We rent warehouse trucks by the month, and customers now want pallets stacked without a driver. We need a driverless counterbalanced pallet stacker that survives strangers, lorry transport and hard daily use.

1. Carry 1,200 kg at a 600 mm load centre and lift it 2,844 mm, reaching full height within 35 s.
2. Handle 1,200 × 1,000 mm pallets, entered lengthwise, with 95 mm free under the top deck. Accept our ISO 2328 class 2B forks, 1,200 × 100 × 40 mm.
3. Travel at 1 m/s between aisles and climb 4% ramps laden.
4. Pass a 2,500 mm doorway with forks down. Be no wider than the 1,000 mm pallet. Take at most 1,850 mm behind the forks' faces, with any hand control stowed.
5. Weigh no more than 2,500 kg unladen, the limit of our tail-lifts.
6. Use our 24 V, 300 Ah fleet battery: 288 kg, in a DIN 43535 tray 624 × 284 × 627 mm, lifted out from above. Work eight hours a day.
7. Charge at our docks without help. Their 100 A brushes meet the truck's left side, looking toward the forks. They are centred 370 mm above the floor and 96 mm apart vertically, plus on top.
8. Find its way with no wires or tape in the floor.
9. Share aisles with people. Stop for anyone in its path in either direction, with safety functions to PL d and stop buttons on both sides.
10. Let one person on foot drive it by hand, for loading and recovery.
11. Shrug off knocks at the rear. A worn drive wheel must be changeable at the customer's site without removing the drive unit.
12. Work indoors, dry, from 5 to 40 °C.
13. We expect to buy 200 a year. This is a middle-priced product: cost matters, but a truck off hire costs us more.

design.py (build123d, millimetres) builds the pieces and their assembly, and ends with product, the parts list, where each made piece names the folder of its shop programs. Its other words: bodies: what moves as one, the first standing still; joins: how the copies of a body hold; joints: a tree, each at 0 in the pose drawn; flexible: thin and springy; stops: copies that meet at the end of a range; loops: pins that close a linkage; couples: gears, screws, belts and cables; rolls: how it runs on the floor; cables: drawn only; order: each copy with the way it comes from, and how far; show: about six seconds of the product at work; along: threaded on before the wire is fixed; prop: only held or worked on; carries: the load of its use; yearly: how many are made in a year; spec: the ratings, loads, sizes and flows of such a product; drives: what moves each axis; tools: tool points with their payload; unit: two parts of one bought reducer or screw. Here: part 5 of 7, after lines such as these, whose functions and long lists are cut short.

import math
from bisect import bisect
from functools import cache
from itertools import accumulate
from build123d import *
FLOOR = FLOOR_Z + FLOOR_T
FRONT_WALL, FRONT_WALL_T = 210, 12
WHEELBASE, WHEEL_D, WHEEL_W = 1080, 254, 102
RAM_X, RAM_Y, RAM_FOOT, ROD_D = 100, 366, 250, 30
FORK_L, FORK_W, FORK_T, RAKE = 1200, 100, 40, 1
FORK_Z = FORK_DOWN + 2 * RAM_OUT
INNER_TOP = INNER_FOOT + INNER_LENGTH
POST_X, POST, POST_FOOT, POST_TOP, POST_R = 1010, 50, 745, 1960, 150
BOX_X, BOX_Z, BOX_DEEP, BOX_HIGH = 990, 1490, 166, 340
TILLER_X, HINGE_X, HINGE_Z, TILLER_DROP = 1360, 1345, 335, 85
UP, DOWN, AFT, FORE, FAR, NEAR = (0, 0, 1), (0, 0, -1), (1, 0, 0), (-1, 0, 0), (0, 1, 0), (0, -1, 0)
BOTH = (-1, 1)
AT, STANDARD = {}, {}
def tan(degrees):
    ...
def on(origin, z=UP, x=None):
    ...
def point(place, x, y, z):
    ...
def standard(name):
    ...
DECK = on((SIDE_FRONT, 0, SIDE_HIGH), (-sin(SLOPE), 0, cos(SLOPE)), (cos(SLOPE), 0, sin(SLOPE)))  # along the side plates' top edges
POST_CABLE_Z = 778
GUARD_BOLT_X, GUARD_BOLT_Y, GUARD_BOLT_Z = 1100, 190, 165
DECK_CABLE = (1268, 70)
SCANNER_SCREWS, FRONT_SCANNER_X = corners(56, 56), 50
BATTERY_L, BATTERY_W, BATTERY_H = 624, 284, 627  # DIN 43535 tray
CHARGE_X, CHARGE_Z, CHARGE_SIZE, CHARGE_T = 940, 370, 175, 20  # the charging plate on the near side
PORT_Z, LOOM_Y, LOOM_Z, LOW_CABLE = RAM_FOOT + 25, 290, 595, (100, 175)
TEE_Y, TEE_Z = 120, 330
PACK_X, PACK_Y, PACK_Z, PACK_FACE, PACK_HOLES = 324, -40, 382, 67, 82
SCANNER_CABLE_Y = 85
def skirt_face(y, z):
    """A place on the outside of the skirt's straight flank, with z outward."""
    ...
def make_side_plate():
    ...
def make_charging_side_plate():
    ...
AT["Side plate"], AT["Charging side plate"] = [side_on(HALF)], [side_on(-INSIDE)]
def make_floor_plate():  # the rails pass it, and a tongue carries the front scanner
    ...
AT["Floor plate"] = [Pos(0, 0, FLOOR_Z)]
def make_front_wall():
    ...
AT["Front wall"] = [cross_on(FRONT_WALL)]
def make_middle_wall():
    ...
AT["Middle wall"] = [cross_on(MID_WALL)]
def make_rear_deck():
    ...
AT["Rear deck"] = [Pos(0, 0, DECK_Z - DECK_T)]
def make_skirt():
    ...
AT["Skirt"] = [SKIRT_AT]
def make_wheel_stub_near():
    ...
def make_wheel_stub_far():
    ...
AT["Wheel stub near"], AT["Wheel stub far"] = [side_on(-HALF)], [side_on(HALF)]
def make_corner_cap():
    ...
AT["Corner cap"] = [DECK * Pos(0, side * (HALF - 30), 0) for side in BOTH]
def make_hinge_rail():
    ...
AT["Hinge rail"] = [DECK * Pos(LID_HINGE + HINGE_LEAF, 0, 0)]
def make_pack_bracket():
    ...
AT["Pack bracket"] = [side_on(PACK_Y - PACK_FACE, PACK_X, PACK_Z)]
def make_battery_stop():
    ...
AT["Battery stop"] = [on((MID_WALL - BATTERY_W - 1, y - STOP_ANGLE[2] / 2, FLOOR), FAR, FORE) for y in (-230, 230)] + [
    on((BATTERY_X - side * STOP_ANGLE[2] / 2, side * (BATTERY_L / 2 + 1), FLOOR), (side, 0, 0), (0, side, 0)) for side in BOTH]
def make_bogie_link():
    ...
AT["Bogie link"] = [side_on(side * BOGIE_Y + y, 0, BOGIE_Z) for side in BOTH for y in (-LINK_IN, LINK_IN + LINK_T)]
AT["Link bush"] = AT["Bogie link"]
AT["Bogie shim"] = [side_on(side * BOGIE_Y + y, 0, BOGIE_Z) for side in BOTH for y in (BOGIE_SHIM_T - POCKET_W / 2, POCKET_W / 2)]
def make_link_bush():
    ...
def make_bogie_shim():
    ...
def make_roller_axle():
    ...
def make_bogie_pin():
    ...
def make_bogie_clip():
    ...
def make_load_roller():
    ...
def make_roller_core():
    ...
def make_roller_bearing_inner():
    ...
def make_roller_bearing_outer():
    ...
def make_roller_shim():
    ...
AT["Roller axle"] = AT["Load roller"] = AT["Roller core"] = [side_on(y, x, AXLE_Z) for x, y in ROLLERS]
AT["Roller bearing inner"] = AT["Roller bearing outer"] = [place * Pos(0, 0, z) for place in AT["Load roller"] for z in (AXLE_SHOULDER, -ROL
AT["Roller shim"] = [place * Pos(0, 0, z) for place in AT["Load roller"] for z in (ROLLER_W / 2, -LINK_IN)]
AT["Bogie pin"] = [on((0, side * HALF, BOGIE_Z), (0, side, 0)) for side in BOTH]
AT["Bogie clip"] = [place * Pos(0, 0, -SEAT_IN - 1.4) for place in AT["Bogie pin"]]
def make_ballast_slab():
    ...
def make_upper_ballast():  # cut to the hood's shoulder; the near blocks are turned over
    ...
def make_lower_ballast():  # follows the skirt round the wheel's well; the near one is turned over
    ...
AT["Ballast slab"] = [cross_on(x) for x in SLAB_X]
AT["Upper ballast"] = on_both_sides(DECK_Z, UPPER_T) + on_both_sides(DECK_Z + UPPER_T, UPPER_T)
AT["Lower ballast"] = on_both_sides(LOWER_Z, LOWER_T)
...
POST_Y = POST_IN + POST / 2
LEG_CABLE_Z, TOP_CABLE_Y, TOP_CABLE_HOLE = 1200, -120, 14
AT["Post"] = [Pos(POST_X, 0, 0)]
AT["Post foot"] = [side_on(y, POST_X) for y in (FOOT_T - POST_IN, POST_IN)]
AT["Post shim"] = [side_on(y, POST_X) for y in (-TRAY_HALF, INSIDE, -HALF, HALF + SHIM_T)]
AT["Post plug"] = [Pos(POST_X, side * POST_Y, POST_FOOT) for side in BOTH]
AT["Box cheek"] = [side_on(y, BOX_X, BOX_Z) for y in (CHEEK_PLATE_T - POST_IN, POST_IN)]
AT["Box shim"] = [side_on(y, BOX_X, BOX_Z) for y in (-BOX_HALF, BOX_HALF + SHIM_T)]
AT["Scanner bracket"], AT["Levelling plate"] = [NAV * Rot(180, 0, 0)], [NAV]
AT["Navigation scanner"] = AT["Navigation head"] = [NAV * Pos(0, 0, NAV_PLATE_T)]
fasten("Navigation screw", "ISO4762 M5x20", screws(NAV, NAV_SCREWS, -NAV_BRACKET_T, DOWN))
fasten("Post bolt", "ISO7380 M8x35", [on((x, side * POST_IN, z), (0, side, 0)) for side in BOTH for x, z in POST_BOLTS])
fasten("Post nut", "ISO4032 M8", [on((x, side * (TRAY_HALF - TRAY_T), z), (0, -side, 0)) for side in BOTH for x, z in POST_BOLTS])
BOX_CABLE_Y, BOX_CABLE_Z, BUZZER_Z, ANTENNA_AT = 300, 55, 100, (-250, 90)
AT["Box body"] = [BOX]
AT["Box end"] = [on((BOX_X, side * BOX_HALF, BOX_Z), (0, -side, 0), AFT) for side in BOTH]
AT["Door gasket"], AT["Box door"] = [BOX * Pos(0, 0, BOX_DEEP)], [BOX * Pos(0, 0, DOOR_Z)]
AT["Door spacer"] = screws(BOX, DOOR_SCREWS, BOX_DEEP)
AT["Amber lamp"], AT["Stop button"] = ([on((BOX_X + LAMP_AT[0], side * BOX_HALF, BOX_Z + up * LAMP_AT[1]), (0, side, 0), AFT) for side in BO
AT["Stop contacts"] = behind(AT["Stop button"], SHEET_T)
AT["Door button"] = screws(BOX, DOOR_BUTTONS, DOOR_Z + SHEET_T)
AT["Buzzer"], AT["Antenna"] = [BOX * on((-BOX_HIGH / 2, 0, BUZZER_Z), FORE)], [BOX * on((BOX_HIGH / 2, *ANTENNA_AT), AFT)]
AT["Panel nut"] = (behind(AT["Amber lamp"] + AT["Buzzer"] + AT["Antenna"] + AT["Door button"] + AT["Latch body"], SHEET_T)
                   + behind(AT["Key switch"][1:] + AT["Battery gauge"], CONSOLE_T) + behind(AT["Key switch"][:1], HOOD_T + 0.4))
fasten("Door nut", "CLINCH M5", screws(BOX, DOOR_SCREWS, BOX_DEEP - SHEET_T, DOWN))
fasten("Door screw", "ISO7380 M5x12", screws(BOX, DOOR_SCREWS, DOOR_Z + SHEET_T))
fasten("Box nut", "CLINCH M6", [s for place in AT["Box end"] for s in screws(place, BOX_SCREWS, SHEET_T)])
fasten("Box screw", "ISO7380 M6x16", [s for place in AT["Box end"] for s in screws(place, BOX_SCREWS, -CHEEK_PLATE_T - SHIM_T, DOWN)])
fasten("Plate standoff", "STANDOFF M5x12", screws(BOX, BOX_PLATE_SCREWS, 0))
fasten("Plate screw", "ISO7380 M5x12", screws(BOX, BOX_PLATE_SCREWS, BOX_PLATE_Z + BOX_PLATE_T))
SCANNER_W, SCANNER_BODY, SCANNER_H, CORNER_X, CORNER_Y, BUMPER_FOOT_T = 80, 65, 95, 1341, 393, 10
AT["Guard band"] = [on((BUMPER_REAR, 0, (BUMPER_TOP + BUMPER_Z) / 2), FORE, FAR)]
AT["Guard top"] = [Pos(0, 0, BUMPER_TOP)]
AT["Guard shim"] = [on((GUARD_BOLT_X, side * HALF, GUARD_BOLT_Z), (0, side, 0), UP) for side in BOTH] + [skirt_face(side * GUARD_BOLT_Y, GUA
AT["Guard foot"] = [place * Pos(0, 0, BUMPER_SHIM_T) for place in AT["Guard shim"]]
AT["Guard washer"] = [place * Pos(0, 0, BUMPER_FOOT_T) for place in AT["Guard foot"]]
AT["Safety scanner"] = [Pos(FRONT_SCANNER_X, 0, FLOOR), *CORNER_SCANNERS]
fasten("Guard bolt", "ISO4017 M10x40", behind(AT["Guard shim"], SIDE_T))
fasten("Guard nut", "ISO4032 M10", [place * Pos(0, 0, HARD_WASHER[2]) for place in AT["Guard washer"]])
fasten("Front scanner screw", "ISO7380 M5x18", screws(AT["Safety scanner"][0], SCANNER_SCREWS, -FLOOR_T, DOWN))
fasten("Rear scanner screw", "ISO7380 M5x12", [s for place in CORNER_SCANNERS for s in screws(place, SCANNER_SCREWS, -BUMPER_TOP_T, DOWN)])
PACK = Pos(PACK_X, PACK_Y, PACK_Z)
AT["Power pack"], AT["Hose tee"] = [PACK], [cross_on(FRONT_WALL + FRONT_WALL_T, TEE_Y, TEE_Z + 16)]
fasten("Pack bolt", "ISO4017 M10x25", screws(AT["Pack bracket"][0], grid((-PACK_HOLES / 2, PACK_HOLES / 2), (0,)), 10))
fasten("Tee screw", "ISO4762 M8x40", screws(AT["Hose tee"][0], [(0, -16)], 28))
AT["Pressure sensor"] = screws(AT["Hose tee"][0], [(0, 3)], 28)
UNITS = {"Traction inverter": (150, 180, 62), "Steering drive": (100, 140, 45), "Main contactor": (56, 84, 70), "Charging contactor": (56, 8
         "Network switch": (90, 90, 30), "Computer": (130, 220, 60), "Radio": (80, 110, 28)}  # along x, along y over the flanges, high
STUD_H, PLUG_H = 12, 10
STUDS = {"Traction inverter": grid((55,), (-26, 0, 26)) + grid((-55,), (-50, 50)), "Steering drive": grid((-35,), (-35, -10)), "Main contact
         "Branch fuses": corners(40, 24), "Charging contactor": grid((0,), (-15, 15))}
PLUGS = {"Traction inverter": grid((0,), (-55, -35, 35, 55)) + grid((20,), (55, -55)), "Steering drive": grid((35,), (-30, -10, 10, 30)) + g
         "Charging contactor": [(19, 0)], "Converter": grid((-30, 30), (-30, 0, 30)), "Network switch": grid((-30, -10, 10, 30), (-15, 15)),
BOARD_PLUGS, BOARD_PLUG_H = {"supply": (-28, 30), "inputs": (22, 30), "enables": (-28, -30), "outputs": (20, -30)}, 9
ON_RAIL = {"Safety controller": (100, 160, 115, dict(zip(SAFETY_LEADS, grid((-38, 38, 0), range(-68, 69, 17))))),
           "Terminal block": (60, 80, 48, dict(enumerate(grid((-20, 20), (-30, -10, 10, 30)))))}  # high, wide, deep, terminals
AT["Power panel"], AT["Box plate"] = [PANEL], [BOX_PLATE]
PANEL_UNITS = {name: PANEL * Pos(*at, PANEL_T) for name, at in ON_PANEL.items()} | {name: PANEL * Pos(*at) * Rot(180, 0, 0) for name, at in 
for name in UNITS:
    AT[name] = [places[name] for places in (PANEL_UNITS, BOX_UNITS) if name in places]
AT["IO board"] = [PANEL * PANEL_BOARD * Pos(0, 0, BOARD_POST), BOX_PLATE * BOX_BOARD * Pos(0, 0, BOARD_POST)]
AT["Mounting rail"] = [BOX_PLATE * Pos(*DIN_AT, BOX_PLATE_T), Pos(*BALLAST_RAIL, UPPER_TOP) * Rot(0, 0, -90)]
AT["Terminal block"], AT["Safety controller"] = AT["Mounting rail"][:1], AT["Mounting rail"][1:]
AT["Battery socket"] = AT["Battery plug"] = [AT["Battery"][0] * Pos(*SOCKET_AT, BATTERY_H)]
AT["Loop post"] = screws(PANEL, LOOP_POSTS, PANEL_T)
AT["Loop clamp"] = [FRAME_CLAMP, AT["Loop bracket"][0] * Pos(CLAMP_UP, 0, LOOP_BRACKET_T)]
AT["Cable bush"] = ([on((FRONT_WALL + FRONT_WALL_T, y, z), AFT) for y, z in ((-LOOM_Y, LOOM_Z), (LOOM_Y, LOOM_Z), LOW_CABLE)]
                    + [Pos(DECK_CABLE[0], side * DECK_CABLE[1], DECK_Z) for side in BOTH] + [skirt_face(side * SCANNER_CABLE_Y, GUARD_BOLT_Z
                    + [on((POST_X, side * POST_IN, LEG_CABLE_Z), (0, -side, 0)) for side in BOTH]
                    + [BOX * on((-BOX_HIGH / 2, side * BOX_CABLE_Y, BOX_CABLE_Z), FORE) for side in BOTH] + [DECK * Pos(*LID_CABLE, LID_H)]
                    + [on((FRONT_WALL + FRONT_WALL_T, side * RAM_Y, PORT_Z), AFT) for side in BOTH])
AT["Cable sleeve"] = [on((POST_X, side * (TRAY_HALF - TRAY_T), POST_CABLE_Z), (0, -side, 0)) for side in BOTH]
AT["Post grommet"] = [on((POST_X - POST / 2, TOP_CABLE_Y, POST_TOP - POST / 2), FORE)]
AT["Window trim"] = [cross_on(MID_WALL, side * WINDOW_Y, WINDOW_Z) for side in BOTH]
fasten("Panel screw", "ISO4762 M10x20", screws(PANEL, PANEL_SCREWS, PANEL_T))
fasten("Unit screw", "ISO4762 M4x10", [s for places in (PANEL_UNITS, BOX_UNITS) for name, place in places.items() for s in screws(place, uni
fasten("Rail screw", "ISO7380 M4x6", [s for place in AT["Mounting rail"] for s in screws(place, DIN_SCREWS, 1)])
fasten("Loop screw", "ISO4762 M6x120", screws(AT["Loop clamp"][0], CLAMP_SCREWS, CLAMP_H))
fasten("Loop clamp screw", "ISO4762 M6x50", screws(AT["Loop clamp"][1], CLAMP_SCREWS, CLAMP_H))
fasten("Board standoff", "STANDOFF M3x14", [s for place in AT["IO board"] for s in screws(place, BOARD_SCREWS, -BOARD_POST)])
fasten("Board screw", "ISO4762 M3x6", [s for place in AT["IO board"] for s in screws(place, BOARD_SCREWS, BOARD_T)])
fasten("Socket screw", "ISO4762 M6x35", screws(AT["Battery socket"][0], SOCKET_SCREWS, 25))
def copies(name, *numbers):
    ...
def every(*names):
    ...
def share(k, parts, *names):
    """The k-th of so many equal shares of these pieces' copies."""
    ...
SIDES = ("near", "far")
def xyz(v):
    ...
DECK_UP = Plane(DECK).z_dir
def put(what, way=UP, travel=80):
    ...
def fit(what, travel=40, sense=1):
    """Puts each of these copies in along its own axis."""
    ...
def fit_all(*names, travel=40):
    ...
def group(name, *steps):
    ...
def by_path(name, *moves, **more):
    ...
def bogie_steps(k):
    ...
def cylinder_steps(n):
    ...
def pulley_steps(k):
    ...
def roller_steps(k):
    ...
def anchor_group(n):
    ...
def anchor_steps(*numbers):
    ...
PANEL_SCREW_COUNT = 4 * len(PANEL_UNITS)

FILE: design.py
ORDER = [step for some in (
    # the chassis is welded and painted
    put("Floor plate-1"), put(every("Front wall", "Middle wall")), put(every("Battery stop")), put("Pack bracket-1", AFT),
    put("Charging side plate-1", NEAR), put("Side plate-1", FAR), put("Strut pad-1", NEAR), put("Rear deck-1", AFT, 400), put("Skirt-1", AFT, 300),
    put("Wheel stub near-1", NEAR), put("Wheel stub far-1", FAR), put(every("Corner cap", "Hinge rail", "Hood stay")), fit_all("Stay nut", travel=20),
    fit(copies("Cable bush", *range(1, 8), 13, 14), 20), fit_all("Window trim"),
    group("charging plate", put(every("Charging plate", "Charging contact")), fit_all("Contact nut", "Dock switch")), put("@charging plate", NEAR), fit_all("Charging screw", "Cable lug", "Lug washer", "Lug nut"),
    # guard, bogies and ballast
    group("guard", put("Guard top-1"), put(every("Guard foot"), DOWN), put("Guard band-1", DOWN), put(copies("Safety scanner", 2, 3), DOWN), fit_all("Rear scanner screw")),
    put("@guard", AFT, 500), put(every("Guard shim"), DOWN), fit_all("Guard bolt", travel=50),
    *[by_path(copy, Plane(place).z_dir * way, (0, 0, -90)) for name, way in (("Guard washer", 19), ("Guard nut", 15)) for copy, place in zip(every(name), AT[name])],
    bogie_steps(0), bogie_steps(1), put("@near bogie", DOWN, 110), put("@far bogie", DOWN, 110), put(every("Bogie shim"), DOWN), fit_all("Bogie pin", travel=150), fit(every("Bogie clip"), 20, -1),
    by_path("Ballast slab-1", (62, 0, 0), (0, 0, 850)), put("Ballast slab-2", UP, 850), fit_all("Slab bolt washer", "Slab bolt", travel=180),
    # the drive unit
    group("wheel", put("Wheel hub-1"), put(every("Drive tyre", "Tyre band"), NEAR, 120)),
    group("servo", put(every("Steering motor", "Steering shaft")), put("Pinion key-1", Plane(PINION).x_dir, 20)),
    group("drive", put(every("Gearbox case", "Gearbox input", "Gearbox countershaft", "Gearbox output")), put("@wheel", NEAR, 120), fit_all("Wheel bolt", travel=80), put("Ring gear-1", UP, 120),
          put(every("Slewing ring inner", "Slewing ring outer")), fit_all("Inner ring screw", travel=90), put("Drive plate-1"), fit_all("Outer ring screw"),
          put("Proximity switch-1"), fit_all("Switch screw"),
          put(every("Traction stator", "Traction rotor")), put("Steering lug-1", FORE), fit_all("Motor screw", travel=80), put("Brake key-1", AFT, 20), put(every("Traction brake", "Brake disc")),
          fit_all("Brake screw", travel=80), put(every("Traction encoder", "Encoder hub")), fit_all("Encoder screw", "Loop bracket", "Bracket screw"), fit(["Loop clamp-2"]), fit_all("Loop clamp screw", travel=60),
          put("@servo", UP, 110), fit_all("Servo screw"), put("Steering pinion-1", DOWN), put("Pinion washer-1", DOWN), fit_all("Pinion screw", "Steering stop", "Stop screw", travel=60)),
    put(every("Drive bar"), UP, 650), put("@drive", UP, 950), fit_all("Drive bolt", travel=120),
    # hydraulics and power electrics
    put("Hose tee-1", AFT), fit_all("Tee screw", "Pressure sensor"), by_path("Power pack-1", (0, 35, 0), (20, 0, 0), (0, 0, 650)), fit_all("Pack bolt"),
    group("power panel", put("Power panel-1"), fit(share(0, 2, "Board standoff")), fit([f"{name}-1" for name in PANEL_UNITS], 80), fit(copies("Unit screw")[:PANEL_SCREW_COUNT]), put("IO board-1"), fit(share(0, 2, "Board screw")),
          put(every("Loop post")), put("Loop clamp-1"), fit_all("Loop screw", travel=130)),
    by_path("@power panel", (0, 0, 60), (59, 0, 0), (0, 0, 340)), fit_all("Panel screw"),
    put(share(0, 2, "Upper ballast"), UP, 650), put(share(1, 2, "Upper ballast"), UP, 500), put(every("Lower ballast"), DOWN, 260), fit_all("Ballast bolt", travel=380), fit_all("Ballast nut washer", "Ballast nut"),
    put("Mounting rail-2"), fit(share(1, 2, "Rail screw")), put("Safety controller-1", AFT, 200),
    # the mast
    cylinder_steps(1), cylinder_steps(2), *map(pulley_steps, range(3)), *map(anchor_group, range(1, 5)),
    group("carriage", put("Carriage bar-2"), fit_all("Switch bracket"), fit_all("Carriage end", travel=80), fit(["Carriage bar-1"], 80), put(every("Cheek near", "Cheek far", "Sensor plate"), AFT), put("Anchor bar-1", AFT, 120),
          fit(share(1, 2, "Roller stub")), roller_steps(1), fit_all("Load switch"), fit(share(1, 2, "Sensor screw")), fit_all("Pallet camera"), fit(share(0, 2, "Sensor screw")), fit_all("Cable gland"), anchor_steps(3, 4)),
    group("inner mast", put("Head plate-1"), put(every("Pulley hanger"), DOWN), put(every("Inner rail"), DOWN), put("Head tie-1", DOWN, 120), put(every("Cross bar"), AFT), fit(share(0, 2, "Roller stub")),
          roller_steps(0), *[put(f"@pulley {n}", DOWN, 130) for n in (1, 2, 3)], put([shim for k in range(3) for shim in share(2 * k, 6, "Pulley shim")], FORE, 100), *[fit([f"Pulley pin-{n}"], 76) for n in (1, 3, 2)],
          *[step for k in range(3) for step in (put(f"Pulley shim-{4 * k + 3}", NEAR, 15), put(f"Pulley shim-{4 * k + 4}", FAR, 15))], fit_all("Pulley clip", travel=15), fit_all("Wire eye"), put("@carriage", DOWN, 1300)),
    *[group(f"tie {k + 1}", put(f"Mast tie-{k + 1}"), put(share(k, 2, "Tie lug"), FORE)) for k in range(2)],
    group("mast", put("Top tie-1"), put("Anchor shelf-1", FORE), put(every("Outer rail"), FORE), put("@tie 1", AFT), put("@tie 2", AFT), put(every("Guard tab"), AFT), fit_all("Tab nut", travel=15), put(every("Cable tensioner", "Tensioner plunger")),
          put(["Ram foot-1", "Ram saddle-1"], NEAR), put(["Ram foot-2", "Ram saddle-2"], FAR), *[by_path(f"@cylinder {k + 1}", (0, 0, 25), (0, side * 120, 0)) for k, side in enumerate(BOTH)],
          put("Saddle cap-1", NEAR), put("Saddle cap-2", FAR), fit_all("Saddle screw"), put(every("Foot washer"), DOWN),
          fit_all("Foot screw", "Burst valve", "Height encoder", "Height encoder screw"), fit_all("Mast guard", "Loom clip", "Mast guard screw washer", "Mast guard screw"),
          anchor_steps(1, 2), put("@inner mast", UP, 1900), fit_all("Rod screw", travel=60)),
    by_path("@mast", (0, 0, 60), (-400, 0, 0)), fit_all("Tie bolt", travel=50), put("Safety scanner-1", FORE, 200), fit_all("Front scanner screw"),
    *[group(f"fork {k + 1}", put(f"Fork-{k + 1}"), fit([f"Tip sensor-{k + 1}"], 60, -1), fit([f"Tip screw-{k + 1}"])) for k in range(2)],
    put("@fork 1", NEAR, 260), put("@fork 2", FAR, 260), fit_all("Fork latch", "Fork stop"),
    # the control box and the post
    group("box plate", put("Box plate-1"), fit(share(1, 2, "Board standoff")), fit(["Mounting rail-1"]), fit(share(0, 2, "Rail screw")), put("Terminal block-1", FAR, 160),
          fit(["Computer-1", "Radio-1", "Network switch-2", "IO board-2"]), fit(copies("Unit screw")[PANEL_SCREW_COUNT:] + share(1, 2, "Board screw"))),
    group("door", put("Box door-1"), fit_all("Door button", travel=60), fit(copies("Panel nut", 5, 6, 7), 60)),
    group("box", put("Box body-1"), fit_all("Door nut", "Plate standoff", travel=20), fit(every("Box end"), 40, -1), fit_all("Box nut"), fit(copies("Cable bush", 10, 11)), put("@box plate", AFT, 180), fit_all("Plate screw"),
          fit_all("Amber lamp", "Stop button", "Buzzer", "Antenna"), fit(copies("Panel nut", 1, 2, 3, 4), 36), fit_all("Stop contacts", travel=20), put("Door gasket-1", AFT), fit_all("Door spacer"), put("@door", AFT), fit_all("Door screw")),
    group("post", put("Post-1"), put(every("Post foot"), DOWN), put(every("Box cheek"), AFT), put("Scanner bracket-1"), put(every("Post plug"), DOWN), fit(copies("Cable bush", 8, 9) + every("Post grommet")),
          put("Levelling plate-1"), put(every("Navigation scanner", "Navigation head")), fit_all("Navigation screw"), put("@box", AFT, 120), put(every("Box shim"), UP, 330), fit_all("Box screw")),
    group("tray", put("Console tray-1"), fit_all("Tray nut", travel=20)), put("@tray", DECK_UP, 200), put("@post", UP, 260), put(every("Post shim"), AFT), fit_all("Post bolt", "Post nut", "Cable sleeve"),
    group("hood", put("Hood-1"), fit(["Key switch-1"], 60), fit(["Panel nut-11"], 60)), put("@hood", AFT, 420), fit_all("Hood screw washer", "Hood screw"),
    # the tiller; in service the hood lifts off with the tiller pulled down
    group("tiller cover", put("Tiller cover-1"), fit_all("Head button", "Button nut")),
    group("tiller arm", put("Tiller arm-1"), put("Tiller knuckle-1", NEAR), put("Tiller knuckle-2", FAR), put("Nut plate-1"), put(every("Hinge sensor", "Hinge sensor hub"), FORE), fit_all("Hinge sensor screw"),
          put(every("Gas spring tube", "Gas spring rod"), DOWN), put(every("Crank spacer"), AFT), fit(["Spring pin-2"], 70),
          put("Tiller head-1", UP, 90), fit_all("Head screw washer", "Head screw", "Thumb switch", "Belly switch"),
          *[by_path(copy, Plane(place).z_dir * 21, (-90, 0, 0)) for copy, place in zip(every("Switch nut"), AT["Switch nut"])], put("@tiller cover", FORE), fit_all("Cover screw")),
    group("spindle", put("Tiller spindle-1"), put("Swivel lug-1", AFT), put("Buffer post-1"), fit_all("Tiller buffer"),
          put(share(0, 2, "Tiller bearing inner", "Tiller bearing outer"), DOWN, 130), put("@tiller arm", UP, 170), fit_all("Hinge pin", travel=100), fit(every("Hinge clip"), 20, -1), fit_all("Hub screw"),
          put(every("Spring spacer"), DOWN), fit(["Spring pin-1"], 70)),
    group("tiller", put("Tiller housing-1"), put("@spindle", UP, 130), put(share(1, 2, "Tiller bearing inner", "Tiller bearing outer"), DOWN), put("Spindle clip-1", DOWN),
          put(every("Tiller sensor", "Tiller sensor hub"), DOWN), fit_all("Tiller sensor screw", "Pin plug")),
    put("@tiller", UP, 130), fit_all("Housing screw", "Flange screw", travel=80),
    # battery and covers
    put("Battery-1", UP, 750), put(every("Battery clamp")), fit_all("Clamp bolt"), put(every("Battery socket", "Battery plug")), fit_all("Socket screw"),
    fit_all("Isolator", travel=110), fit_all("Isolator screw"),
    group("console", put("Console-1"), fit(["Key switch-2", "Battery gauge-1"], 60), fit(copies("Panel nut", 9, 10), 60)),
    fit_all("Console spacer"), put("@console", DECK_UP, 130), fit_all("Console screw washer", "Console screw", "Isolator knob"),
    group("screen", put("Screen case-1"), fit_all("Screen nut", travel=20), fit_all("Screen", "Screen screw", travel=80)),
    put(every("Lid strut tube", "Lid strut rod"), UP, 200), fit(["Strut screw-1"]),
    group("lid", put("Lid-1"), put("Lid rib-1", DOWN), put("Lid bar-1", DOWN), fit_all("Hinge nut"), put("@screen", DECK_UP), fit_all("Screen foot screw"), fit(["Cable bush-12"]), fit(every("Lid pull"), 40, -1), fit_all("Pull screw"),
          fit(every("Latch body", "Latch stem"), 50), fit(["Panel nut-8"]),
          fit(every("Latch cam"), 20, -1), fit_all("Cam screw"), fit(every("Lid hinge fixed", "Lid hinge moving")), fit(share(0, 2, "Hinge screw"))),
    by_path("@lid", (18, 0, 4), (0, 0, 200), turn={"at": [FRONT_WALL + FRONT_WALL_T, 0, 630], "axis": list(NEAR), "angle": 4}), fit(share(1, 2, "Hinge screw")),
    fit(["Strut screw-2"]),  # fitted with the lid open
    put("Loaded pallet-1", -Plane(FORKS).x_dir, 1300),
) for step in some]


# ---------------------------------------------------------------- chains, hoses and cables
def cable(d, finish, *route, r=None):
    """A route of corners, each rounded to r. A place stands for a terminal that is left along its z; a body's name puts what follows on that body, None in free air."""
    r, body, points = r or 4 * d, "frame", []
    for item in route:
        if item is None or isinstance(item, str):
            body = item
        elif isinstance(item, Location):
            points += [(body, point(item, 0, 0, z)) for z in ((r + 1, 0) if points else (0, r + 1))]
        else:
            points.append((body, Vector(item)))
    legs = [b - a for (_, a), (_, b) in zip(points, points[1:])]
    ways = [leg.normalized() for leg in legs]
    wants = [0, *[r * tan(a.get_angle(b) / 2) for a, b in zip(ways, ways[1:])], 0]
    room = [min(1, (leg.length - 0.5) / (a + b or 1)) for leg, a, b in zip(legs, wants, wants[1:])]
    through = [(*points[0], ways[0])]
    for k, (body, corner) in list(enumerate(points))[1:-1]:
        reach = wants[k] * min(room[k - 1], room[k])
        through += [(body, corner - ways[k - 1] * reach, ways[k - 1]), (body, corner + ways[k] * reach, ways[k])]
    through.append((*points[-1], ways[-1]))
    kept = [p for p, before in zip(through, [None, *through]) if p[0] and not (before and before[0] and p is not through[-1] and (p[1] - before[1]).length < 1)]
    return {"d": d, "finish": finish, "through": [[body, xyz(at), xyz(way)] for body, at, way in kept]}


def terminal(name, at, way=UP, copy=1):
    return AT[name][copy - 1] * on(at, way)


def stud(name, k):
    return terminal(name, (*STUDS[name][k], UNITS[name][2] + STUD_H))


def plug(name, k, copy=1):
    if name == "IO board":
        return terminal(name, (*BOARD_PLUGS[k], BOARD_PLUG_H), UP, copy)
    if name in ON_RAIL:
        return terminal(name, (*ON_RAIL[name][3][k], ON_RAIL[name][2] - 5))
    return terminal(name, (*PLUGS[name][k], UNITS[name][2] + PLUG_H), UP, copy)


def stem_end(name, length, copy=1):
    return terminal(name, (0, 0, -length), DOWN, copy)


def over_pulley(y, r):
    return ["inner mast", (PULLEY_X + r, y, PULLEY_Z + r), (PULLEY_X - r, y, PULLEY_Z + r), "carriage"]


def through_window(y, z):
    """Forward through the middle wall, and on beside the battery."""
    return [(790, y, z), (670, y, z)]


def up_the_post(side, dx, out=0):
    """From the rear bay up inside a leg, and into the control box; so far outside the others in the bends."""
    x, y, low, high = POST_X + dx, side * (POST_Y + 2 + out), POST_CABLE_Z - out, LEG_CABLE_Z - 3 + out
    return [(x, side * 330, low), (x, y, low), (x, y, high), (x, side * 360, high), *into_box(side, dx, 3 - out)]

def into_box(side, dx, dy):
    return [(BOX_X + BOX_CABLE_Z + dx, side * (BOX_CABLE_Y + dy), z) for z in (1240, 1362)]


def service_loop(out, up):
    """Through the frame's clamp, round the steering axis and through the head's clamp, so far off the bundle's middle."""
    def spot(u, along=0):
        r, turn = (a + (b - a) * u for a, b in (LOOP_R, LOOP_ANGLE))
        return point(DRIVE * Rot(0, 0, turn), r + out, along, LOOP_Z + up)

    return [spot(0, -30), spot(0, 30), spot(0.16), None, *[spot(k / 8) for k in range(2, 7)], "steering head", spot(0.8), spot(1, -30), spot(1, 30)]


def to_the_deck(side, hole, dx, dy):
    """Down behind the drive on this side, and through one of the deck's bushes."""
    x, y = DECK_CABLE[0] + dx, hole * DECK_CABLE[1] + dy
    return [(1256, side * 200 + dy, 600), (1256, side * 200 + dy, 440 + 3 * dx), (x, y, 345 + 3 * dx), (x, y, GUARD_BOLT_Z)]


def up_the_spindle(y):
    return [(TILLER_X + 8, y - 44, 100 + y / 3), None, (TILLER_X + 8, y, 100 + y / 3), "tiller swivel", (TILLER_X + 8, y, 200), (TILLER_X + 8, y, 300), None, (TILLER_X + 18, y, 340), "tiller"]


def to_the_fork(side):
    """From the camera's end on this side, through the bight."""
    inner, outer = BIGHT_Y
    return [point(AT["Pallet camera"][0], side * y, drop, 18) for y, drop in ((48, 0), (inner, 0), (inner, BIGHT_DROP), (outer, BIGHT_DROP), (outer, 0))]


def up_the_mast(side, dy):
    y = side * (LOOM_Y + dy)
    return [(330, y, LOOM_Z), (LOOM_X, y, LOOM_Z), (LOOM_X, y, 1450)]


INVERTER, DRIVER, CONTACTOR, SWITCH, BOARD, SAFETY, TERMINALS, FUSES = "Traction inverter", "Steering drive", "Main contactor", "Network switch", "IO board", "Safety controller", "Terminal block", "Branch fuses"
PLUS, MINUS, SIGNAL, DATA, HOSE = "red rubber", "black rubber", "grey rubber", "#1d5c56 plastic", "black rubber"
TEE_X, HOSE_R = FRONT_WALL + FRONT_WALL_T + 16, 85
pole = lambda k: point(AT["Battery"][0], BATTERY_POLES[k][0], BATTERY_POLES[k][1] - 13, BATTERY_H + 13)
plug_pin = lambda x: point(AT["Battery plug"][0], x, -90, 13)
socket_pin = lambda x: point(AT["Battery socket"][0], x, 30, 13)
contact = lambda k: point(AT["Cable lug"][k], BARREL_AT, 0, BARREL_H)
safe = lambda lead, z: [plug(SAFETY, lead).position, Vector(*tuple(plug(SAFETY, lead).position)[:2], z)]  # up from its terminal to this height
isolator_stud = lambda y: terminal("Isolator", (0, y, -99), DOWN)
# Supply rails
#   B+, 24 V, 250 A: battery, plug, main fuse, isolator, main contactor; 50 mm2. It feeds the inverter (180 A peak) and the pump's own contactor (130 A, 35 mm2),
#     and by a 40 A branch fuse the steering drive (50 A peak, 6 mm2).
#   Charge, 29 V, 100 A: from the side contacts through the charging contactor to the main contactor's live stud; 35 mm2. The contacts are dead away from the dock.
#   Control, 24 V, 10 A: from the contactor's live stud through a 15 A branch fuse and the key switch to the gauge, the converter and both drives' key inputs; 2.5 mm2.
#     The drives keep their logic and charge their capacitors from these, before the main contactor closes.
#     The converter feeds the safety controller, the first network switch, the first board's logic and the fused terminals in the box; a stop leaves it on.
#   Safe, 24 V, 3.5 A at once: the safety controller's outputs, each two tested switches in series, 2 A at most, 0.75 mm2: main contactor's coil (0.5 A), both drives' safe torque off,
#     brake coil (1.05 A), lift enable (0.85 A), lower enable (1.7 A) and charging contactor's coil (0.5 A).
# Drivers and inputs
#   Inverter: traction motor (3 x 25 mm2), its encoder and thermistor, and the tiller head's switches. CAN links it with the steering drive, both boards, the battery's manager and the computer.
#     The two boards are the bus's ends, and each terminates it with 120 ohms.
#     Its brake output only asks for release, at an isolated input of the safety controller; the coil has no other feed than that controller's output.
#   Steering drive: servo motor, its encoder and the tiller's swivel sensor.
#   First board: the pump contactor on output 1, fed by the lift enable; holding and lowering valve on outputs 3 and 4, fed by the lower enable. Its logic supply reaches no coil.
#   Second board, with both enables on a fused terminal: both lamps and the buzzer; the door's start and pause buttons.
#   First network switch, with power over Ethernet: the screen (12 W), and the carriage's camera (8 W) with the load switch and both tip sensors on its inputs.
#   Second network switch, with power over Ethernet: navigation scanner (10 W); computer, and radio with a coaxial lead to the antenna.
#   Safety controller (PL d), each by a lead of its own: the three scanners (24 V, safe outputs and field selection), both stop buttons, the mode key, the hinge sensor,
#     the traction encoder (looped through the inverter), the steering's safe position and centre switch, the height encoder, the pressure sensor and the dock switch, all on two channels;
#     the reset button, both contactors' mirror contacts and the charge request of the battery's manager. Its Ethernet lead only reports.
# What the safety controller allows
#   Stop: a stop button, a scanner, overspeed or a fault drops every safe output: pump and drives lose B+, the brake applies and both valves shut.
#     After a stop button, a fault or power-up they stay off until the reset button is pressed and let go, with both mirror contacts showing open.
#   Automatic: the scanners' fields follow speed, steering and fork height. 1.2 m/s tiller first; 0.6 forks first, with the forks between 300 and 500; 0.3 either way with them over 500.
#     Under 300 the forks or their pallet may cross the front scanner's plane: forks first it then only enters a pallet, with empty forks fully down, at 0.3 m/s with the buzzer on, and the load-handling field leaves out only forks and pallet. The forks' shanks still hide a strip outside each.
#   Manual, by the arm's angle from upright: brake on under 25 and over 75 deg; 0.3 m/s from 25, where the belly switch leads the guard by 125 and the truck stops in 45;
#     0.8 m/s from 45, where it leads by 370 and the truck stops in 310. The scanners are muted only between 25 and 75 deg.
#   Lift: at 110% of the rated load's pressure, and 10 before the rams' end, only the lift enable drops; when the chains go slack, only the lower enable.
#   Charge: the contactor closes only while the dock switch reads the dock's tag, the truck stands braked and the manager asks, which the computer starts and ends over CAN.
#     The brake stays on until its mirror contact shows it open again, so a welded one keeps the truck at the dock.
# A cable with several cores, its return among them, is drawn as one
CABLES = [
    # the height encoder's wire, and two leaf chains LH1044 (67 kN, 6.8 kN on each) drawn as round cables
    *[cable(15, "blackened steel", (SHELF_X, side * CHAIN_Y, SHELF_Z + SHELF_T + 47), *over_pulley(side * CHAIN_Y, CHAIN_R), (ANCHOR_X, side * CHAIN_Y, FORK_Z + ANCHOR_BAR_Z + ANCHOR_BAR_T + 47), r=CHAIN_R) for side in BOTH],
    cable(1, "steel", (WIRE_X, WIRE_Y, TOP_TIE_Z + 54), "inner mast", (WIRE_X, WIRE_Y, INNER_TOP - 16)),
    # hoses EN 857 1SC DN6, 22.5 MPa, least bend radius 75; each leaves its fittings straight
    cable(13, HOSE, *[point(PACK, 40, PACK_FACE + 35, z) for z in (92, 355)], (TEE_X, 230, 530), (TEE_X, TEE_Y, 440), terminal("Hose tee", (0, 28, 16), FAR).position, r=HOSE_R),
    cable(13, HOSE, (TEE_X, TEE_Y + 36, TEE_Z + 16), (TEE_X, 245, TEE_Z + 16), (340, 315, 560), (435, RAM_Y, PORT_Z), (RAM_X + PORT_FACE + 55, RAM_Y, PORT_Z), r=HOSE_R),
    cable(13, HOSE, (TEE_X, TEE_Y - 36, TEE_Z + 16), (TEE_X, -50, TEE_Z + 16), (TEE_X, -170, 322), (370, -RAM_Y, PORT_Z), (RAM_X + PORT_FACE + 55, -RAM_Y, PORT_Z), r=HOSE_R),
    # B+ and B-
    cable(13, PLUS, pole(0), socket_pin(14)),
    cable(13, MINUS, pole(1), socket_pin(-14)),
    cable(13, PLUS, plug_pin(14), (641, -335, 700), (812, -335, 700), stud("Main fuse", 0).position, r=44),
    cable(13, MINUS, plug_pin(-14), (613, -360, 700), (850, -360, 700), (800, -200, 745), (795, 40, 745), stud(INVERTER, 4).position, r=44),
    cable(13, PLUS, stud("Main fuse", 1).position, (760, -240, 712), (760, 70, 712), (870, 110, 668), (969, 110, 668), isolator_stud(-20).position, r=46),
    cable(13, PLUS, isolator_stud(20).position, (971, 150, 672), (882, 150, 672), (882, 40, 722), (882, -170, 705), (795, -170, 705), stud(CONTACTOR, 0).position, r=40),
    cable(13, PLUS, stud(CONTACTOR, 1).position, (795, -152, 692), (795, -48, 692), stud(INVERTER, 3).position, r=44),
    cable(11, PLUS, stud(CONTACTOR, 1).position, (845, -160, 735), (845, -335, 717), (600, -335, 717), (540, -352, 600), (380, -352, 600), (340, -130, 600), terminal("Power pack", (16, -90, 136)).position),
    cable(11, MINUS, stud(INVERTER, 4).position, (815, 20, 765), (870, -352, 668), (660, -352, 668), (600, -380, 625), (360, -380, 625), (324, -60, 640), terminal("Power pack", (0, -20, 184)).position, r=40),
    *[cable(9, MINUS, stud(INVERTER, k).position, (905, 26 * k - 36, 680 + 5 * k), *service_loop(*off), (994, 26 * k - 26, 648), (994, 26 * k - 26, 594), r=32) for k, off in enumerate(((-5, -6), (5, -6), (5, 4)))],
    # charging
    cable(11, PLUS, contact(0), (contact(0).X, -275, contact(0).Z), stud("Charging contactor", 1).position, r=40),
    cable(11, PLUS, stud("Charging contactor", 0).position, (895, -245, 420), (952, -180, 420), (952, -190, 690), (795, -190, 690), stud(CONTACTOR, 0).position, r=36),
    cable(11, MINUS, contact(1), (contact(1).X, -275, contact(1).Z), (945, -210, 440), (945, -210, 770), (830, 30, 770), stud(INVERTER, 4).position, r=40),
    cable(4, SIGNAL, *safe("charging", 750), (1010, -215, 750), (965, -215, 440), (914, -260, 440), plug("Charging contactor", 0).position),
    cable(4, SIGNAL, *safe("dock", 771), (1030, -218, 771), (985, -218, 400), (940, -218, 400), (930, -280, CHARGE_Z), terminal("Dock switch", (0, 0, DOCK_TAIL))),
    cable(4, SIGNAL, *safe("battery", 708), (1086, -200, 708), (900, -322, 690), *through_window(-322, 672), (660, -322, 697), (585, -322, 697), (585, -230, 697), point(AT["Battery"][0], BATTERY_SIGNAL[0] + 4, BATTERY_SIGNAL[1] - 6.3, BATTERY_H + 10)),
    cable(5, DATA, point(AT["Battery"][0], BATTERY_SIGNAL[0], BATTERY_SIGNAL[1] - 7.5, BATTERY_H + 10), (573, -326, 697), *through_window(-326, 682)[::-1], (745, -200, 682), (745, 45, 682), plug(INVERTER, 3)),
    cable(5, PLUS, stud(CONTACTOR, 1), (860, -133, 661), stud(FUSES, 1)),
    cable(5, PLUS, stud(FUSES, 3), (880, -95, 660), (880, 90, 660), stud(DRIVER, 0)),
    cable(5, MINUS, stud(INVERTER, 4), stud(DRIVER, 1)),
    # control supply
    cable(4, PLUS, stud(CONTACTOR, 0), (860, -157, 657), stud(FUSES, 0)),
    cable(4, PLUS, stud(FUSES, 2), (935, -135, 700), (1040, -100, 760), stem_end("Key switch", 45)),
    cable(4, PLUS, stem_end("Key switch", 45), (1040, -110, 750), (900, -225, 680), plug("Converter", 2)),
    cable(4, MINUS, stud(INVERTER, 4), (826, -10, 648), (836, -200, 648), plug("Converter", 1)),
    cable(4, SIGNAL, plug("Converter", 0), (875, -200, 720), stem_end("Battery gauge", 40)),
    cable(4, PLUS, stem_end("Key switch", 45), (1040, -65, 790), (870, -65, 750), plug(INVERTER, 5).position),
    cable(4, PLUS, plug(INVERTER, 5).position, (876, -55, 652), (876, 175, 652), plug(DRIVER, 5)),
    cable(5, SIGNAL, plug("Converter", 4), (930, -200, 628), (930, 240, 628), plug(SWITCH, 6)),
    cable(4, SIGNAL, plug("Converter", 4), (835, -205, 622), (752, -205, 612), (752, 100, 612), plug(BOARD, "supply")),
    cable(7, SIGNAL, plug("Converter", 3), (985, -290, 700), (1005, -290, POST_CABLE_Z), *up_the_post(-1, -4)[1:], (1085, -290, 1420), (1085, -150, 1490), plug(TERMINALS, 2), r=24),
    # drive and steering
    cable(5, SIGNAL, *safe("brake", 716), (1050, 20, 706), (930, -30, 680), *service_loop(-7, 4), (1030, 15, 660), (1030, 15, MOTOR_TOP + BRAKE_H), r=24),
    cable(5, SIGNAL, plug(INVERTER, 1).position, (850, -45, 670), *service_loop(-2, 9), (1020, 0, 655), (WHEELBASE - 28, 0, 655), r=24),
    *[cable(d, MINUS, plug(DRIVER, k).position, (915, 135 + 20 * k, 650), terminal("Steering motor", (x, 0, SERVO_TOP + 12))) for d, k, x in ((8, 0, 12), (6, 1, -12))],
    cable(4, SIGNAL, plug(DRIVER, 3), (990, 192, 622), *to_the_deck(1, 1, 4, -4)[:-1], (DECK_CABLE[0] + 4, DECK_CABLE[1] - 4, 110), terminal("Tiller sensor", (0, 33, 0), DOWN)),
    cable(4, DATA, plug(INVERTER, 3), plug(DRIVER, 4)),
    cable(4, DATA, plug(DRIVER, 4).position, (845, 195, 655), (753, 137, 655), plug(BOARD, "supply").position),
    # tiller
    cable(5, SIGNAL, plug(INVERTER, 0), (930, -240, 655), (1000, -240, 600), *to_the_deck(-1, -1, 4, -4)[:-1], (DECK_CABLE[0] + 4, -DECK_CABLE[1] - 4, 105), *up_the_spindle(13.5), point(ARM, 2, 8, -6),
          *[point(ARM, *(edge @ u)) for edge in arm_edges() for u in (0.25, 0.75)], point(HEAD, 100, 0, -3), point(HEAD, 135, 0, -6), stem_end("Belly switch", 22).position),
    *[cable(2, SIGNAL, "tiller", stem_end("Belly switch", 22).position, point(HEAD, 146, 0, 12), stem_end("Head button", 18, n)) for n in (1, 2, 3)],
    *[cable(2, SIGNAL, "tiller", stem_end("Belly switch", 22), stem_end("Thumb switch", 28, n)) for n in (1, 2)],
    # valves, mast and carriage
    *[cable(4, SIGNAL, plug(BOARD, "outputs"), (800, 240, 662), *through_window(y, 662), (640, y, 560), (410, y, 560), *rest) for y, rest in (
        (334, [(400, 220, 450), terminal("Power pack", (42, PACK_FACE + 128, 48), FAR)]),
        (340, [(340, 220, 420), terminal("Power pack", (-5, PACK_FACE + 128, 0), FAR)]),
        (346, [(410, -180, 540), terminal("Power pack", (0, -114, 95), NEAR)]))],

    cable(7, DATA, plug(SWITCH, 0), *through_window(352, 690), (620, 352, 575), (395, 352, 575), (395, -LOOM_Y, 575), (300, -LOOM_Y, LOOM_Z), *up_the_mast(-1, 0)[1:], (PULLEY_X + CABLE_R, 0, 1560),
          *over_pulley(0, CABLE_R), (PULLEY_X - CABLE_R, 0, point(FORKS, PULLEY_X - CABLE_R, 0, SENSOR_CABLE_Z).Z), *[point(FORKS, -46, 0, z) for z in (SENSOR_CABLE_Z, SENSOR_CABLE_Z + 24, CAMERA_Z - 22)], r=CABLE_R),
    cable(4, SIGNAL, "carriage", *[point(FORKS, *corner) for corner in ((-34, -30, CAMERA_Z - 22), (-34, -30, 285), (-75, -45, 235))], *[point(AT["Load switch"][0], x, 0, 15) for x in (45, 20)]),
    *[cable(4, SIGNAL, "carriage", *to_the_fork(side), *[point(place, *corner, 0) for corner in ((FORK_T + 22, CAMERA_Z), DUCT[2], DUCT[1], (TIP_SUNK + 40 - FORK_L, DUCT_Z))], r=DUCT_R)
      for side, place in zip(BOTH, AT["Fork"])],
    # the safety controller's leads
    cable(5, SIGNAL, *safe("supply", 735), (1000, -120, 735), (912, -225, 700), plug("Converter", 5).position),
    cable(5, SIGNAL, *safe("contactor", 742), (1005, -140, 742), (814, -155, 670), plug(CONTACTOR, 0).position),
    cable(4, SIGNAL, *safe("inverter", 726), (1030, 60, 700), (870, 45, 690), plug(INVERTER, 4).position),
    cable(5, SIGNAL, *safe("speed", 734), (1050, 0, 715), (845, -40, 700), plug(INVERTER, 1).position),
    cable(5, SIGNAL, *safe("steering", 756), (1010, 200, 756), (915, 175, 700), plug(DRIVER, 2).position),
    cable(4, SIGNAL, *safe("release", 720), (1035, 75, 712), (850, 25, 680), plug(INVERTER, 2).position),
    *[cable(5, SIGNAL, *safe(lead, z), (1005, y, z), (820, y - 30, 640), point(AT[BOARD][0], BOARD_PLUGS["enables"][0] + pin, BOARD_PLUGS["enables"][1], 50), point(AT[BOARD][0], BOARD_PLUGS["enables"][0] + pin, BOARD_PLUGS["enables"][1], BOARD_PLUG_H))
      for lead, z, y, pin in (("lift", 712, 240, 3.8), ("lower", 742, 250, -3.8))],
    cable(5, DATA, *safe("network", 749), (1050, 262, 749), (810, 303, 660), plug(SWITCH, 1).position),
    cable(4, SIGNAL, *safe("centre", 763), (1100, 185, 763), (960, 205, 610), (950, 175, 480), (905, 70, 380), terminal("Proximity switch", (0, 17, 10), FAR)),
    cable(4, SIGNAL, *safe("mode", 757), (1040, -170, 757), (900, -170, 752), stem_end("Key switch", 45, 2)),
    cable(4, SIGNAL, *safe("tiller", 722), (1256, 204, 690), *to_the_deck(1, -1, 4, 4)[:-1], (DECK_CABLE[0] + 4, 4 - DECK_CABLE[1], 95), *up_the_spindle(-13.5),
          *[point(AT["Hinge sensor"][0], x, y, HINGE_SENSOR_T / 2) for x, y in ((60, 26), (60, 0), (HINGE_SENSOR_L, 0))], r=12),
    cable(5, SIGNAL, *safe("height", 716), (990, 330, 716), *through_window(330, 676), (640, 330, LOOM_Z), (400, 330, LOOM_Z), *up_the_mast(1, 0), (239, 270, 1600), terminal("Height encoder", (76, -4, 29), AFT)),
    cable(4, SIGNAL, *safe("pressure", 724), (1000, 340, 724), *through_window(340, 676), (630, 340, 490), (415, 340, 400), (415, 200, 349), terminal("Pressure sensor", (0, 0, 60))),
    cable(7, SIGNAL, *safe("front scanner", 733), (1010, 364, 733), *through_window(364, 690), (670, 364, 130), (400, 364, 130), (300, *LOW_CABLE), (165, *LOW_CABLE), (165, LOW_CABLE[0], FLOOR + 30),
          (FRONT_SCANNER_X, LOW_CABLE[0], FLOOR + 30), terminal("Safety scanner", (0, SCANNER_W / 2 + 12, 30), FAR).position, r=24),
    *[cable(7, SIGNAL, *safe(f"{SIDES[k]} scanner", 730), (1256, 200 + 12 * k, 670 + 25 * k), *to_the_deck(1, side, -4, 0), *[point(skirt_face(side * SCANNER_CABLE_Y, GUARD_BOLT_Z), 0, 0, z) for z in (-40, 45)],
            point(skirt_face(side * (GUARD_BOLT_Y + 20), GUARD_BOLT_Z), 0, 0, 45), terminal("Safety scanner", (0, SCANNER_W / 2 + 12, 30), FAR, k + 2), r=24) for k, side in enumerate(BOTH)],
    *[cable(4, SIGNAL, *safe(f"{SIDES[k]} stop", POST_CABLE_Z), (POST_X + 4 - 4 * k, side * 280, POST_CABLE_Z), *up_the_post(side, 4 - 4 * k)[1:], (1100, side * 290, 1400), terminal("Stop contacts", (0, 0, 44), UP, k + 1), r=24)
      for k, side in enumerate(BOTH)],
    cable(4, SIGNAL, *safe("reset", POST_CABLE_Z - 6), *up_the_post(1, 0, 6), (1120, 240, 1385), (1105, 20, 1385), stem_end("Door button", 40, 3)),
    # screen; the bight behind the middle wall pays out as the lid opens
    cable(5, DATA, plug(SWITCH, 2), (890, 260, 680), *[(x, LID_CABLE[1], 757) for x in (880, 785)], None, (740, LID_CABLE[1], 757), "lid", point(DECK, LID_CABLE[0] + 50, LID_CABLE[1], -8), point(DECK, LID_CABLE[0], LID_CABLE[1], -8),
          terminal("Screen", (*SCREEN_SOCKET, -8), DOWN).position + Vector(0, 47, 0), terminal("Screen", (*SCREEN_SOCKET, -8), DOWN).position),
    # between the rear bay and the box
    cable(6, DATA, plug(SWITCH, 4), (1006, 280, 700), *up_the_post(1, -5), (1085, 250, 1375), (1085, 60, 1375), plug(SWITCH, 0, 2)),
    cable(6, DATA, plug(INVERTER, 3), (870, 215, 700), (1015, 250, 770), *up_the_post(1, 5), (1100, 290, 1430), plug("Computer", 0)),
    cable(6, DATA, plug(SWITCH, 1, 2), (1075, -250, 1362), *into_box(-1, 0, -4)[::-1], (POST_X, -360, LEG_CABLE_Z + 4), (POST_X, -POST_Y, LEG_CABLE_Z + 4), (POST_X, -POST_Y, 1847),
          (POST_X, 88 - POST_Y, POST_TOP - POST / 2), (POST_X + 6, TOP_CABLE_Y, POST_TOP - POST / 2), (920, TOP_CABLE_Y, POST_TOP - POST / 2), (905, -80, 2080), terminal("Navigation scanner", (-57, -20, 20), FORE)),
    # in the box
    cable(5, DATA, plug("Computer", 4), plug(SWITCH, 6, 2)),
    cable(5, DATA, plug("Radio", 2), plug(SWITCH, 4, 2)),
    cable(3, MINUS, plug("Radio", 0), (1110, 270, 1470), stem_end("Antenna", 14)),
    cable(4, DATA, plug("Computer", 3), (1100, -150, 1470), plug(BOARD, "supply", 2)),
    cable(4, SIGNAL, plug(TERMINALS, 4), (1092, 100, 1540), plug("Computer", 2)),
    cable(4, SIGNAL, plug(TERMINALS, 0), (1070, 60, 1440), plug("Radio", 1)),
    cable(4, SIGNAL, plug(TERMINALS, 1), plug(SWITCH, 5, 2)),
    cable(4, SIGNAL, plug(TERMINALS, 3), plug(BOARD, "supply", 2)),
    cable(4, SIGNAL, plug(TERMINALS, 7), (1080, -170, 1520), plug(BOARD, "enables", 2)),
    cable(4, SIGNAL, plug(BOARD, "outputs", 2), (1060, -310, 1480), stem_end("Amber lamp", 32)),
    cable(4, SIGNAL, plug(BOARD, "outputs", 2), (1110, -150, 1480), (1110, 280, 1560), stem_end("Amber lamp", 32, 2)),
    cable(3, SIGNAL, plug(BOARD, "outputs", 2), (1090, -110, 1375), stem_end("Buzzer", 35)),
    *[cable(3, SIGNAL, plug(BOARD, "inputs", 2), (1095, -130, 1400), stem_end("Door button", 40, n)) for n in (1, 2)],
]


if __name__ == "__main__":
    assembly = Compound(children=[
        AT["Side plate"][0] * make_side_plate(),  # Side plate-1
        AT["Charging side plate"][0] * make_charging_side_plate(),  # Charging side plate-1
        AT["Floor plate"][0] * make_floor_plate(),  # Floor plate-1
        AT["Front wall"][0] * make_front_wall(),  # Front wall-1
        AT["Middle wall"][0] * make_middle_wall(),  # Middle wall-1
        AT["Rear deck"][0] * make_rear_deck(),  # Rear deck-1
        AT["Skirt"][0] * make_skirt(),  # Skirt-1
        AT["Wheel stub near"][0] * make_wheel_stub_near(),  # Wheel stub near-1
        AT["Wheel stub far"][0] * make_wheel_stub_far(),  # Wheel stub far-1
        *[place * make_corner_cap() for place in AT["Corner cap"]],  # Corner cap
        AT["Hinge rail"][0] * make_hinge_rail(),  # Hinge rail-1
        AT["Pack bracket"][0] * make_pack_bracket(),  # Pack bracket-1
        *[place * make_battery_stop() for place in AT["Battery stop"]],  # Battery stop
        *[place * make_bogie_link() for place in AT["Bogie link"]],  # Bogie link
        *[place * make_link_bush() for place in AT["Link bush"]],  # Link bush
        *[place * make_bogie_shim() for place in AT["Bogie shim"]],  # Bogie shim
        *[place * make_roller_axle() for place in AT["Roller axle"]],  # Roller axle
        *[place * make_load_roller() for place in AT["Load roller"]],  # Load roller
        *[place * make_roller_core() for place in AT["Roller core"]],  # Roller core
        *[place * make_roller_bearing_inner() for place in AT["Roller bearing inner"]],  # Roller bearing inner
        *[place * make_roller_bearing_outer() for place in AT["Roller bearing outer"]],  # Roller bearing outer
        *[place * make_roller_shim() for place in AT["Roller shim"]],  # Roller shim
        *[place * make_bogie_pin() for place in AT["Bogie pin"]],  # Bogie pin
        *[place * make_bogie_clip() for place in AT["Bogie clip"]],  # Bogie clip
        *[place * make_ballast_slab() for place in AT["Ballast slab"]],  # Ballast slab
        *[place * make_upper_ballast() for place in AT["Upper ballast"]],  # Upper ballast
        *[place * make_lower_ballast() for place in AT["Lower ballast"]],  # Lower ballast
        *[place * standard(STANDARD["Slab bolt washer"]) for place in AT["Slab bolt washer"]],  # Slab bolt washer
        *[place * standard(STANDARD["Slab bolt"]) for place in AT["Slab bolt"]],  # Slab bolt
        *[place * standard(STANDARD["Ballast bolt"]) for place in AT["Ballast bolt"]],  # Ballast bolt
        *[place * standard(STANDARD["Ballast nut washer"]) for place in AT["Ballast nut washer"]],  # Ballast nut washer
        *[place * standard(STANDARD["Ballast nut"]) for place in AT["Ballast nut"]],  # Ballast nut
        AT["Charging plate"][0] * make_charging_plate(),  # Charging plate-1
        *[place * make_charging_contact() for place in AT["Charging contact"]],  # Charging contact
        *[place * standard(STANDARD["Charging screw"]) for place in AT["Charging screw"]],  # Charging screw
        *[place * standard(STANDARD["Contact nut"]) for place in AT["Contact nut"]],  # Contact nut
        *[place * make_cable_lug() for place in AT["Cable lug"]],  # Cable lug
        *[place * make_lug_washer() for place in AT["Lug washer"]],  # Lug washer
        *[place * standard(STANDARD["Lug nut"]) for place in AT["Lug nut"]],  # Lug nut
        AT["Dock switch"][0] * make_dock_switch(),  # Dock switch-1
        AT["Battery"][0] * make_battery(),  # Battery-1
        *[place * make_battery_clamp() for place in AT["Battery clamp"]],  # Battery clamp
        *[place * standard(STANDARD["Clamp bolt"]) for place in AT["Clamp bolt"]],  # Clamp bolt
        *[place * make_drive_bar() for place in AT["Drive bar"]],  # Drive bar
        AT["Drive plate"][0] * make_drive_plate(),  # Drive plate-1
        *[place * standard(STANDARD["Drive bolt"]) for place in AT["Drive bolt"]],  # Drive bolt
        AT["Slewing ring inner"][0] * make_slewing_ring_inner(),  # Slewing ring inner-1
        AT["Slewing ring outer"][0] * make_slewing_ring_outer(),  # Slewing ring outer-1
        AT["Ring gear"][0] * make_ring_gear(),  # Ring gear-1
        AT["Steering pinion"][0] * make_steering_pinion(),  # Steering pinion-1
        *[place * standard(STANDARD["Inner ring screw"]) for place in AT["Inner ring screw"]],  # Inner ring screw
        *[place * standard(STANDARD["Outer ring screw"]) for place in AT["Outer ring screw"]],  # Outer ring screw
        AT["Steering motor"][0] * make_steering_motor(),  # Steering motor-1
        AT["Steering shaft"][0] * make_steering_shaft(),  # Steering shaft-1
        AT["Pinion key"][0] * make_pinion_key(),  # Pinion key-1
        AT["Pinion washer"][0] * make_pinion_washer(),  # Pinion washer-1
        AT["Pinion screw"][0] * standard(STANDARD["Pinion screw"]),  # Pinion screw-1
        *[place * standard(STANDARD["Servo screw"]) for place in AT["Servo screw"]],  # Servo screw
        AT["Gearbox case"][0] * make_gearbox_case(),  # Gearbox case-1
        AT["Gearbox input"][0] * make_gearbox_input(),  # Gearbox input-1
        AT["Traction stator"][0] * make_traction_stator(),  # Traction stator-1
        AT["Traction rotor"][0] * make_traction_rotor(),  # Traction rotor-1
        AT["Gearbox countershaft"][0] * make_gearbox_countershaft(),  # Gearbox countershaft-1
        AT["Gearbox output"][0] * make_gearbox_output(),  # Gearbox output-1
        AT["Wheel hub"][0] * make_wheel_hub(),  # Wheel hub-1
        AT["Drive tyre"][0] * make_drive_tyre(),  # Drive tyre-1
        AT["Tyre band"][0] * make_tyre_band(),  # Tyre band-1

        AT["Brake key"][0] * make_brake_key(),  # Brake key-1
        AT["Traction brake"][0] * make_traction_brake(),  # Traction brake-1
        AT["Brake disc"][0] * make_brake_disc(),  # Brake disc-1
        AT["Traction encoder"][0] * make_traction_encoder(),  # Traction encoder-1
        AT["Encoder hub"][0] * make_encoder_hub(),  # Encoder hub-1
        AT["Steering lug"][0] * make_steering_lug(),  # Steering lug-1
        *[place * make_steering_stop() for place in AT["Steering stop"]],  # Steering stop
        AT["Proximity switch"][0] * make_proximity_switch(),  # Proximity switch-1
        *[place * standard(STANDARD["Wheel bolt"]) for place in AT["Wheel bolt"]],  # Wheel bolt
        *[place * standard(STANDARD["Motor screw"]) for place in AT["Motor screw"]],  # Motor screw
        *[place * standard(STANDARD["Brake screw"]) for place in AT["Brake screw"]],  # Brake screw
        *[place * standard(STANDARD["Encoder screw"]) for place in AT["Encoder screw"]],  # Encoder screw
        *[place * standard(STANDARD["Stop screw"]) for place in AT["Stop screw"]],  # Stop screw
        *[place * standard(STANDARD["Switch screw"]) for place in AT["Switch screw"]],  # Switch screw
        *[place * make_outer_rail() for place in AT["Outer rail"]],  # Outer rail
        *[place * make_mast_tie() for place in AT["Mast tie"]],  # Mast tie
        AT["Top tie"][0] * make_top_tie(),  # Top tie-1
        AT["Anchor shelf"][0] * make_anchor_shelf(),  # Anchor shelf-1
        *[place * make_tie_lug() for place in AT["Tie lug"]],  # Tie lug
        AT["Cable tensioner"][0] * make_cable_tensioner(),  # Cable tensioner-1
        AT["Tensioner plunger"][0] * make_tensioner_plunger(),  # Tensioner plunger-1
        *[place * make_ram_foot() for place in AT["Ram foot"]],  # Ram foot
        *[place * make_ram_saddle() for place in AT["Ram saddle"]],  # Ram saddle
        *[place * make_saddle_cap() for place in AT["Saddle cap"]],  # Saddle cap
        *[place * standard(STANDARD["Saddle screw"]) for place in AT["Saddle screw"]],  # Saddle screw
        *[place * make_guard_tab() for place in AT["Guard tab"]],  # Guard tab
        AT["Mast guard"][0] * make_mast_guard(),  # Mast guard-1
        *[place * make_loom_clip() for place in AT["Loom clip"]],  # Loom clip
        *[place * standard(STANDARD["Tab nut"]) for place in AT["Tab nut"]],  # Tab nut
        *[place * standard(STANDARD["Mast guard screw washer"]) for place in AT["Mast guard screw washer"]],  # Mast guard screw washer
        *[place * standard(STANDARD["Mast guard screw"]) for place in AT["Mast guard screw"]],  # Mast guard screw
        *[place * standard(STANDARD["Tie bolt"]) for place in AT["Tie bolt"]],  # Tie bolt
        AT["Height encoder"][0] * make_height_encoder(),  # Height encoder-1
        AT["Wire eye"][0] * make_wire_eye(),  # Wire eye-1
        *[place * standard(STANDARD["Height encoder screw"]) for place in AT["Height encoder screw"]],  # Height encoder screw
        *[place * make_ram_base() for place in AT["Ram base"]],  # Ram base
        *[place * make_ram_head() for place in AT["Ram head"]],  # Ram head
        *[place * make_ram_gland() for place in AT["Ram gland"]],  # Ram gland
        *[place * make_ram_tube() for place in AT["Ram tube"]],  # Ram tube
        *[place * make_ram_piston() for place in AT["Ram piston"]],  # Ram piston
        *[place * make_ram_rod() for place in AT["Ram rod"]],  # Ram rod
        *[place * make_piston_seal() for place in AT["Piston seal"]],  # Piston seal
        *[place * make_rod_wiper() for place in AT["Rod wiper"]],  # Rod wiper
        *[place * make_foot_washer() for place in AT["Foot washer"]],  # Foot washer
        *[place * make_burst_valve() for place in AT["Burst valve"]],  # Burst valve
        *[place * standard(STANDARD["Foot screw"]) for place in AT["Foot screw"]],  # Foot screw
        *[place * standard(STANDARD["Rod screw"]) for place in AT["Rod screw"]],  # Rod screw
        *[place * make_inner_rail() for place in AT["Inner rail"]],  # Inner rail
        *[place * make_cross_bar() for place in AT["Cross bar"]],  # Cross bar
        AT["Head plate"][0] * make_head_plate(),  # Head plate-1
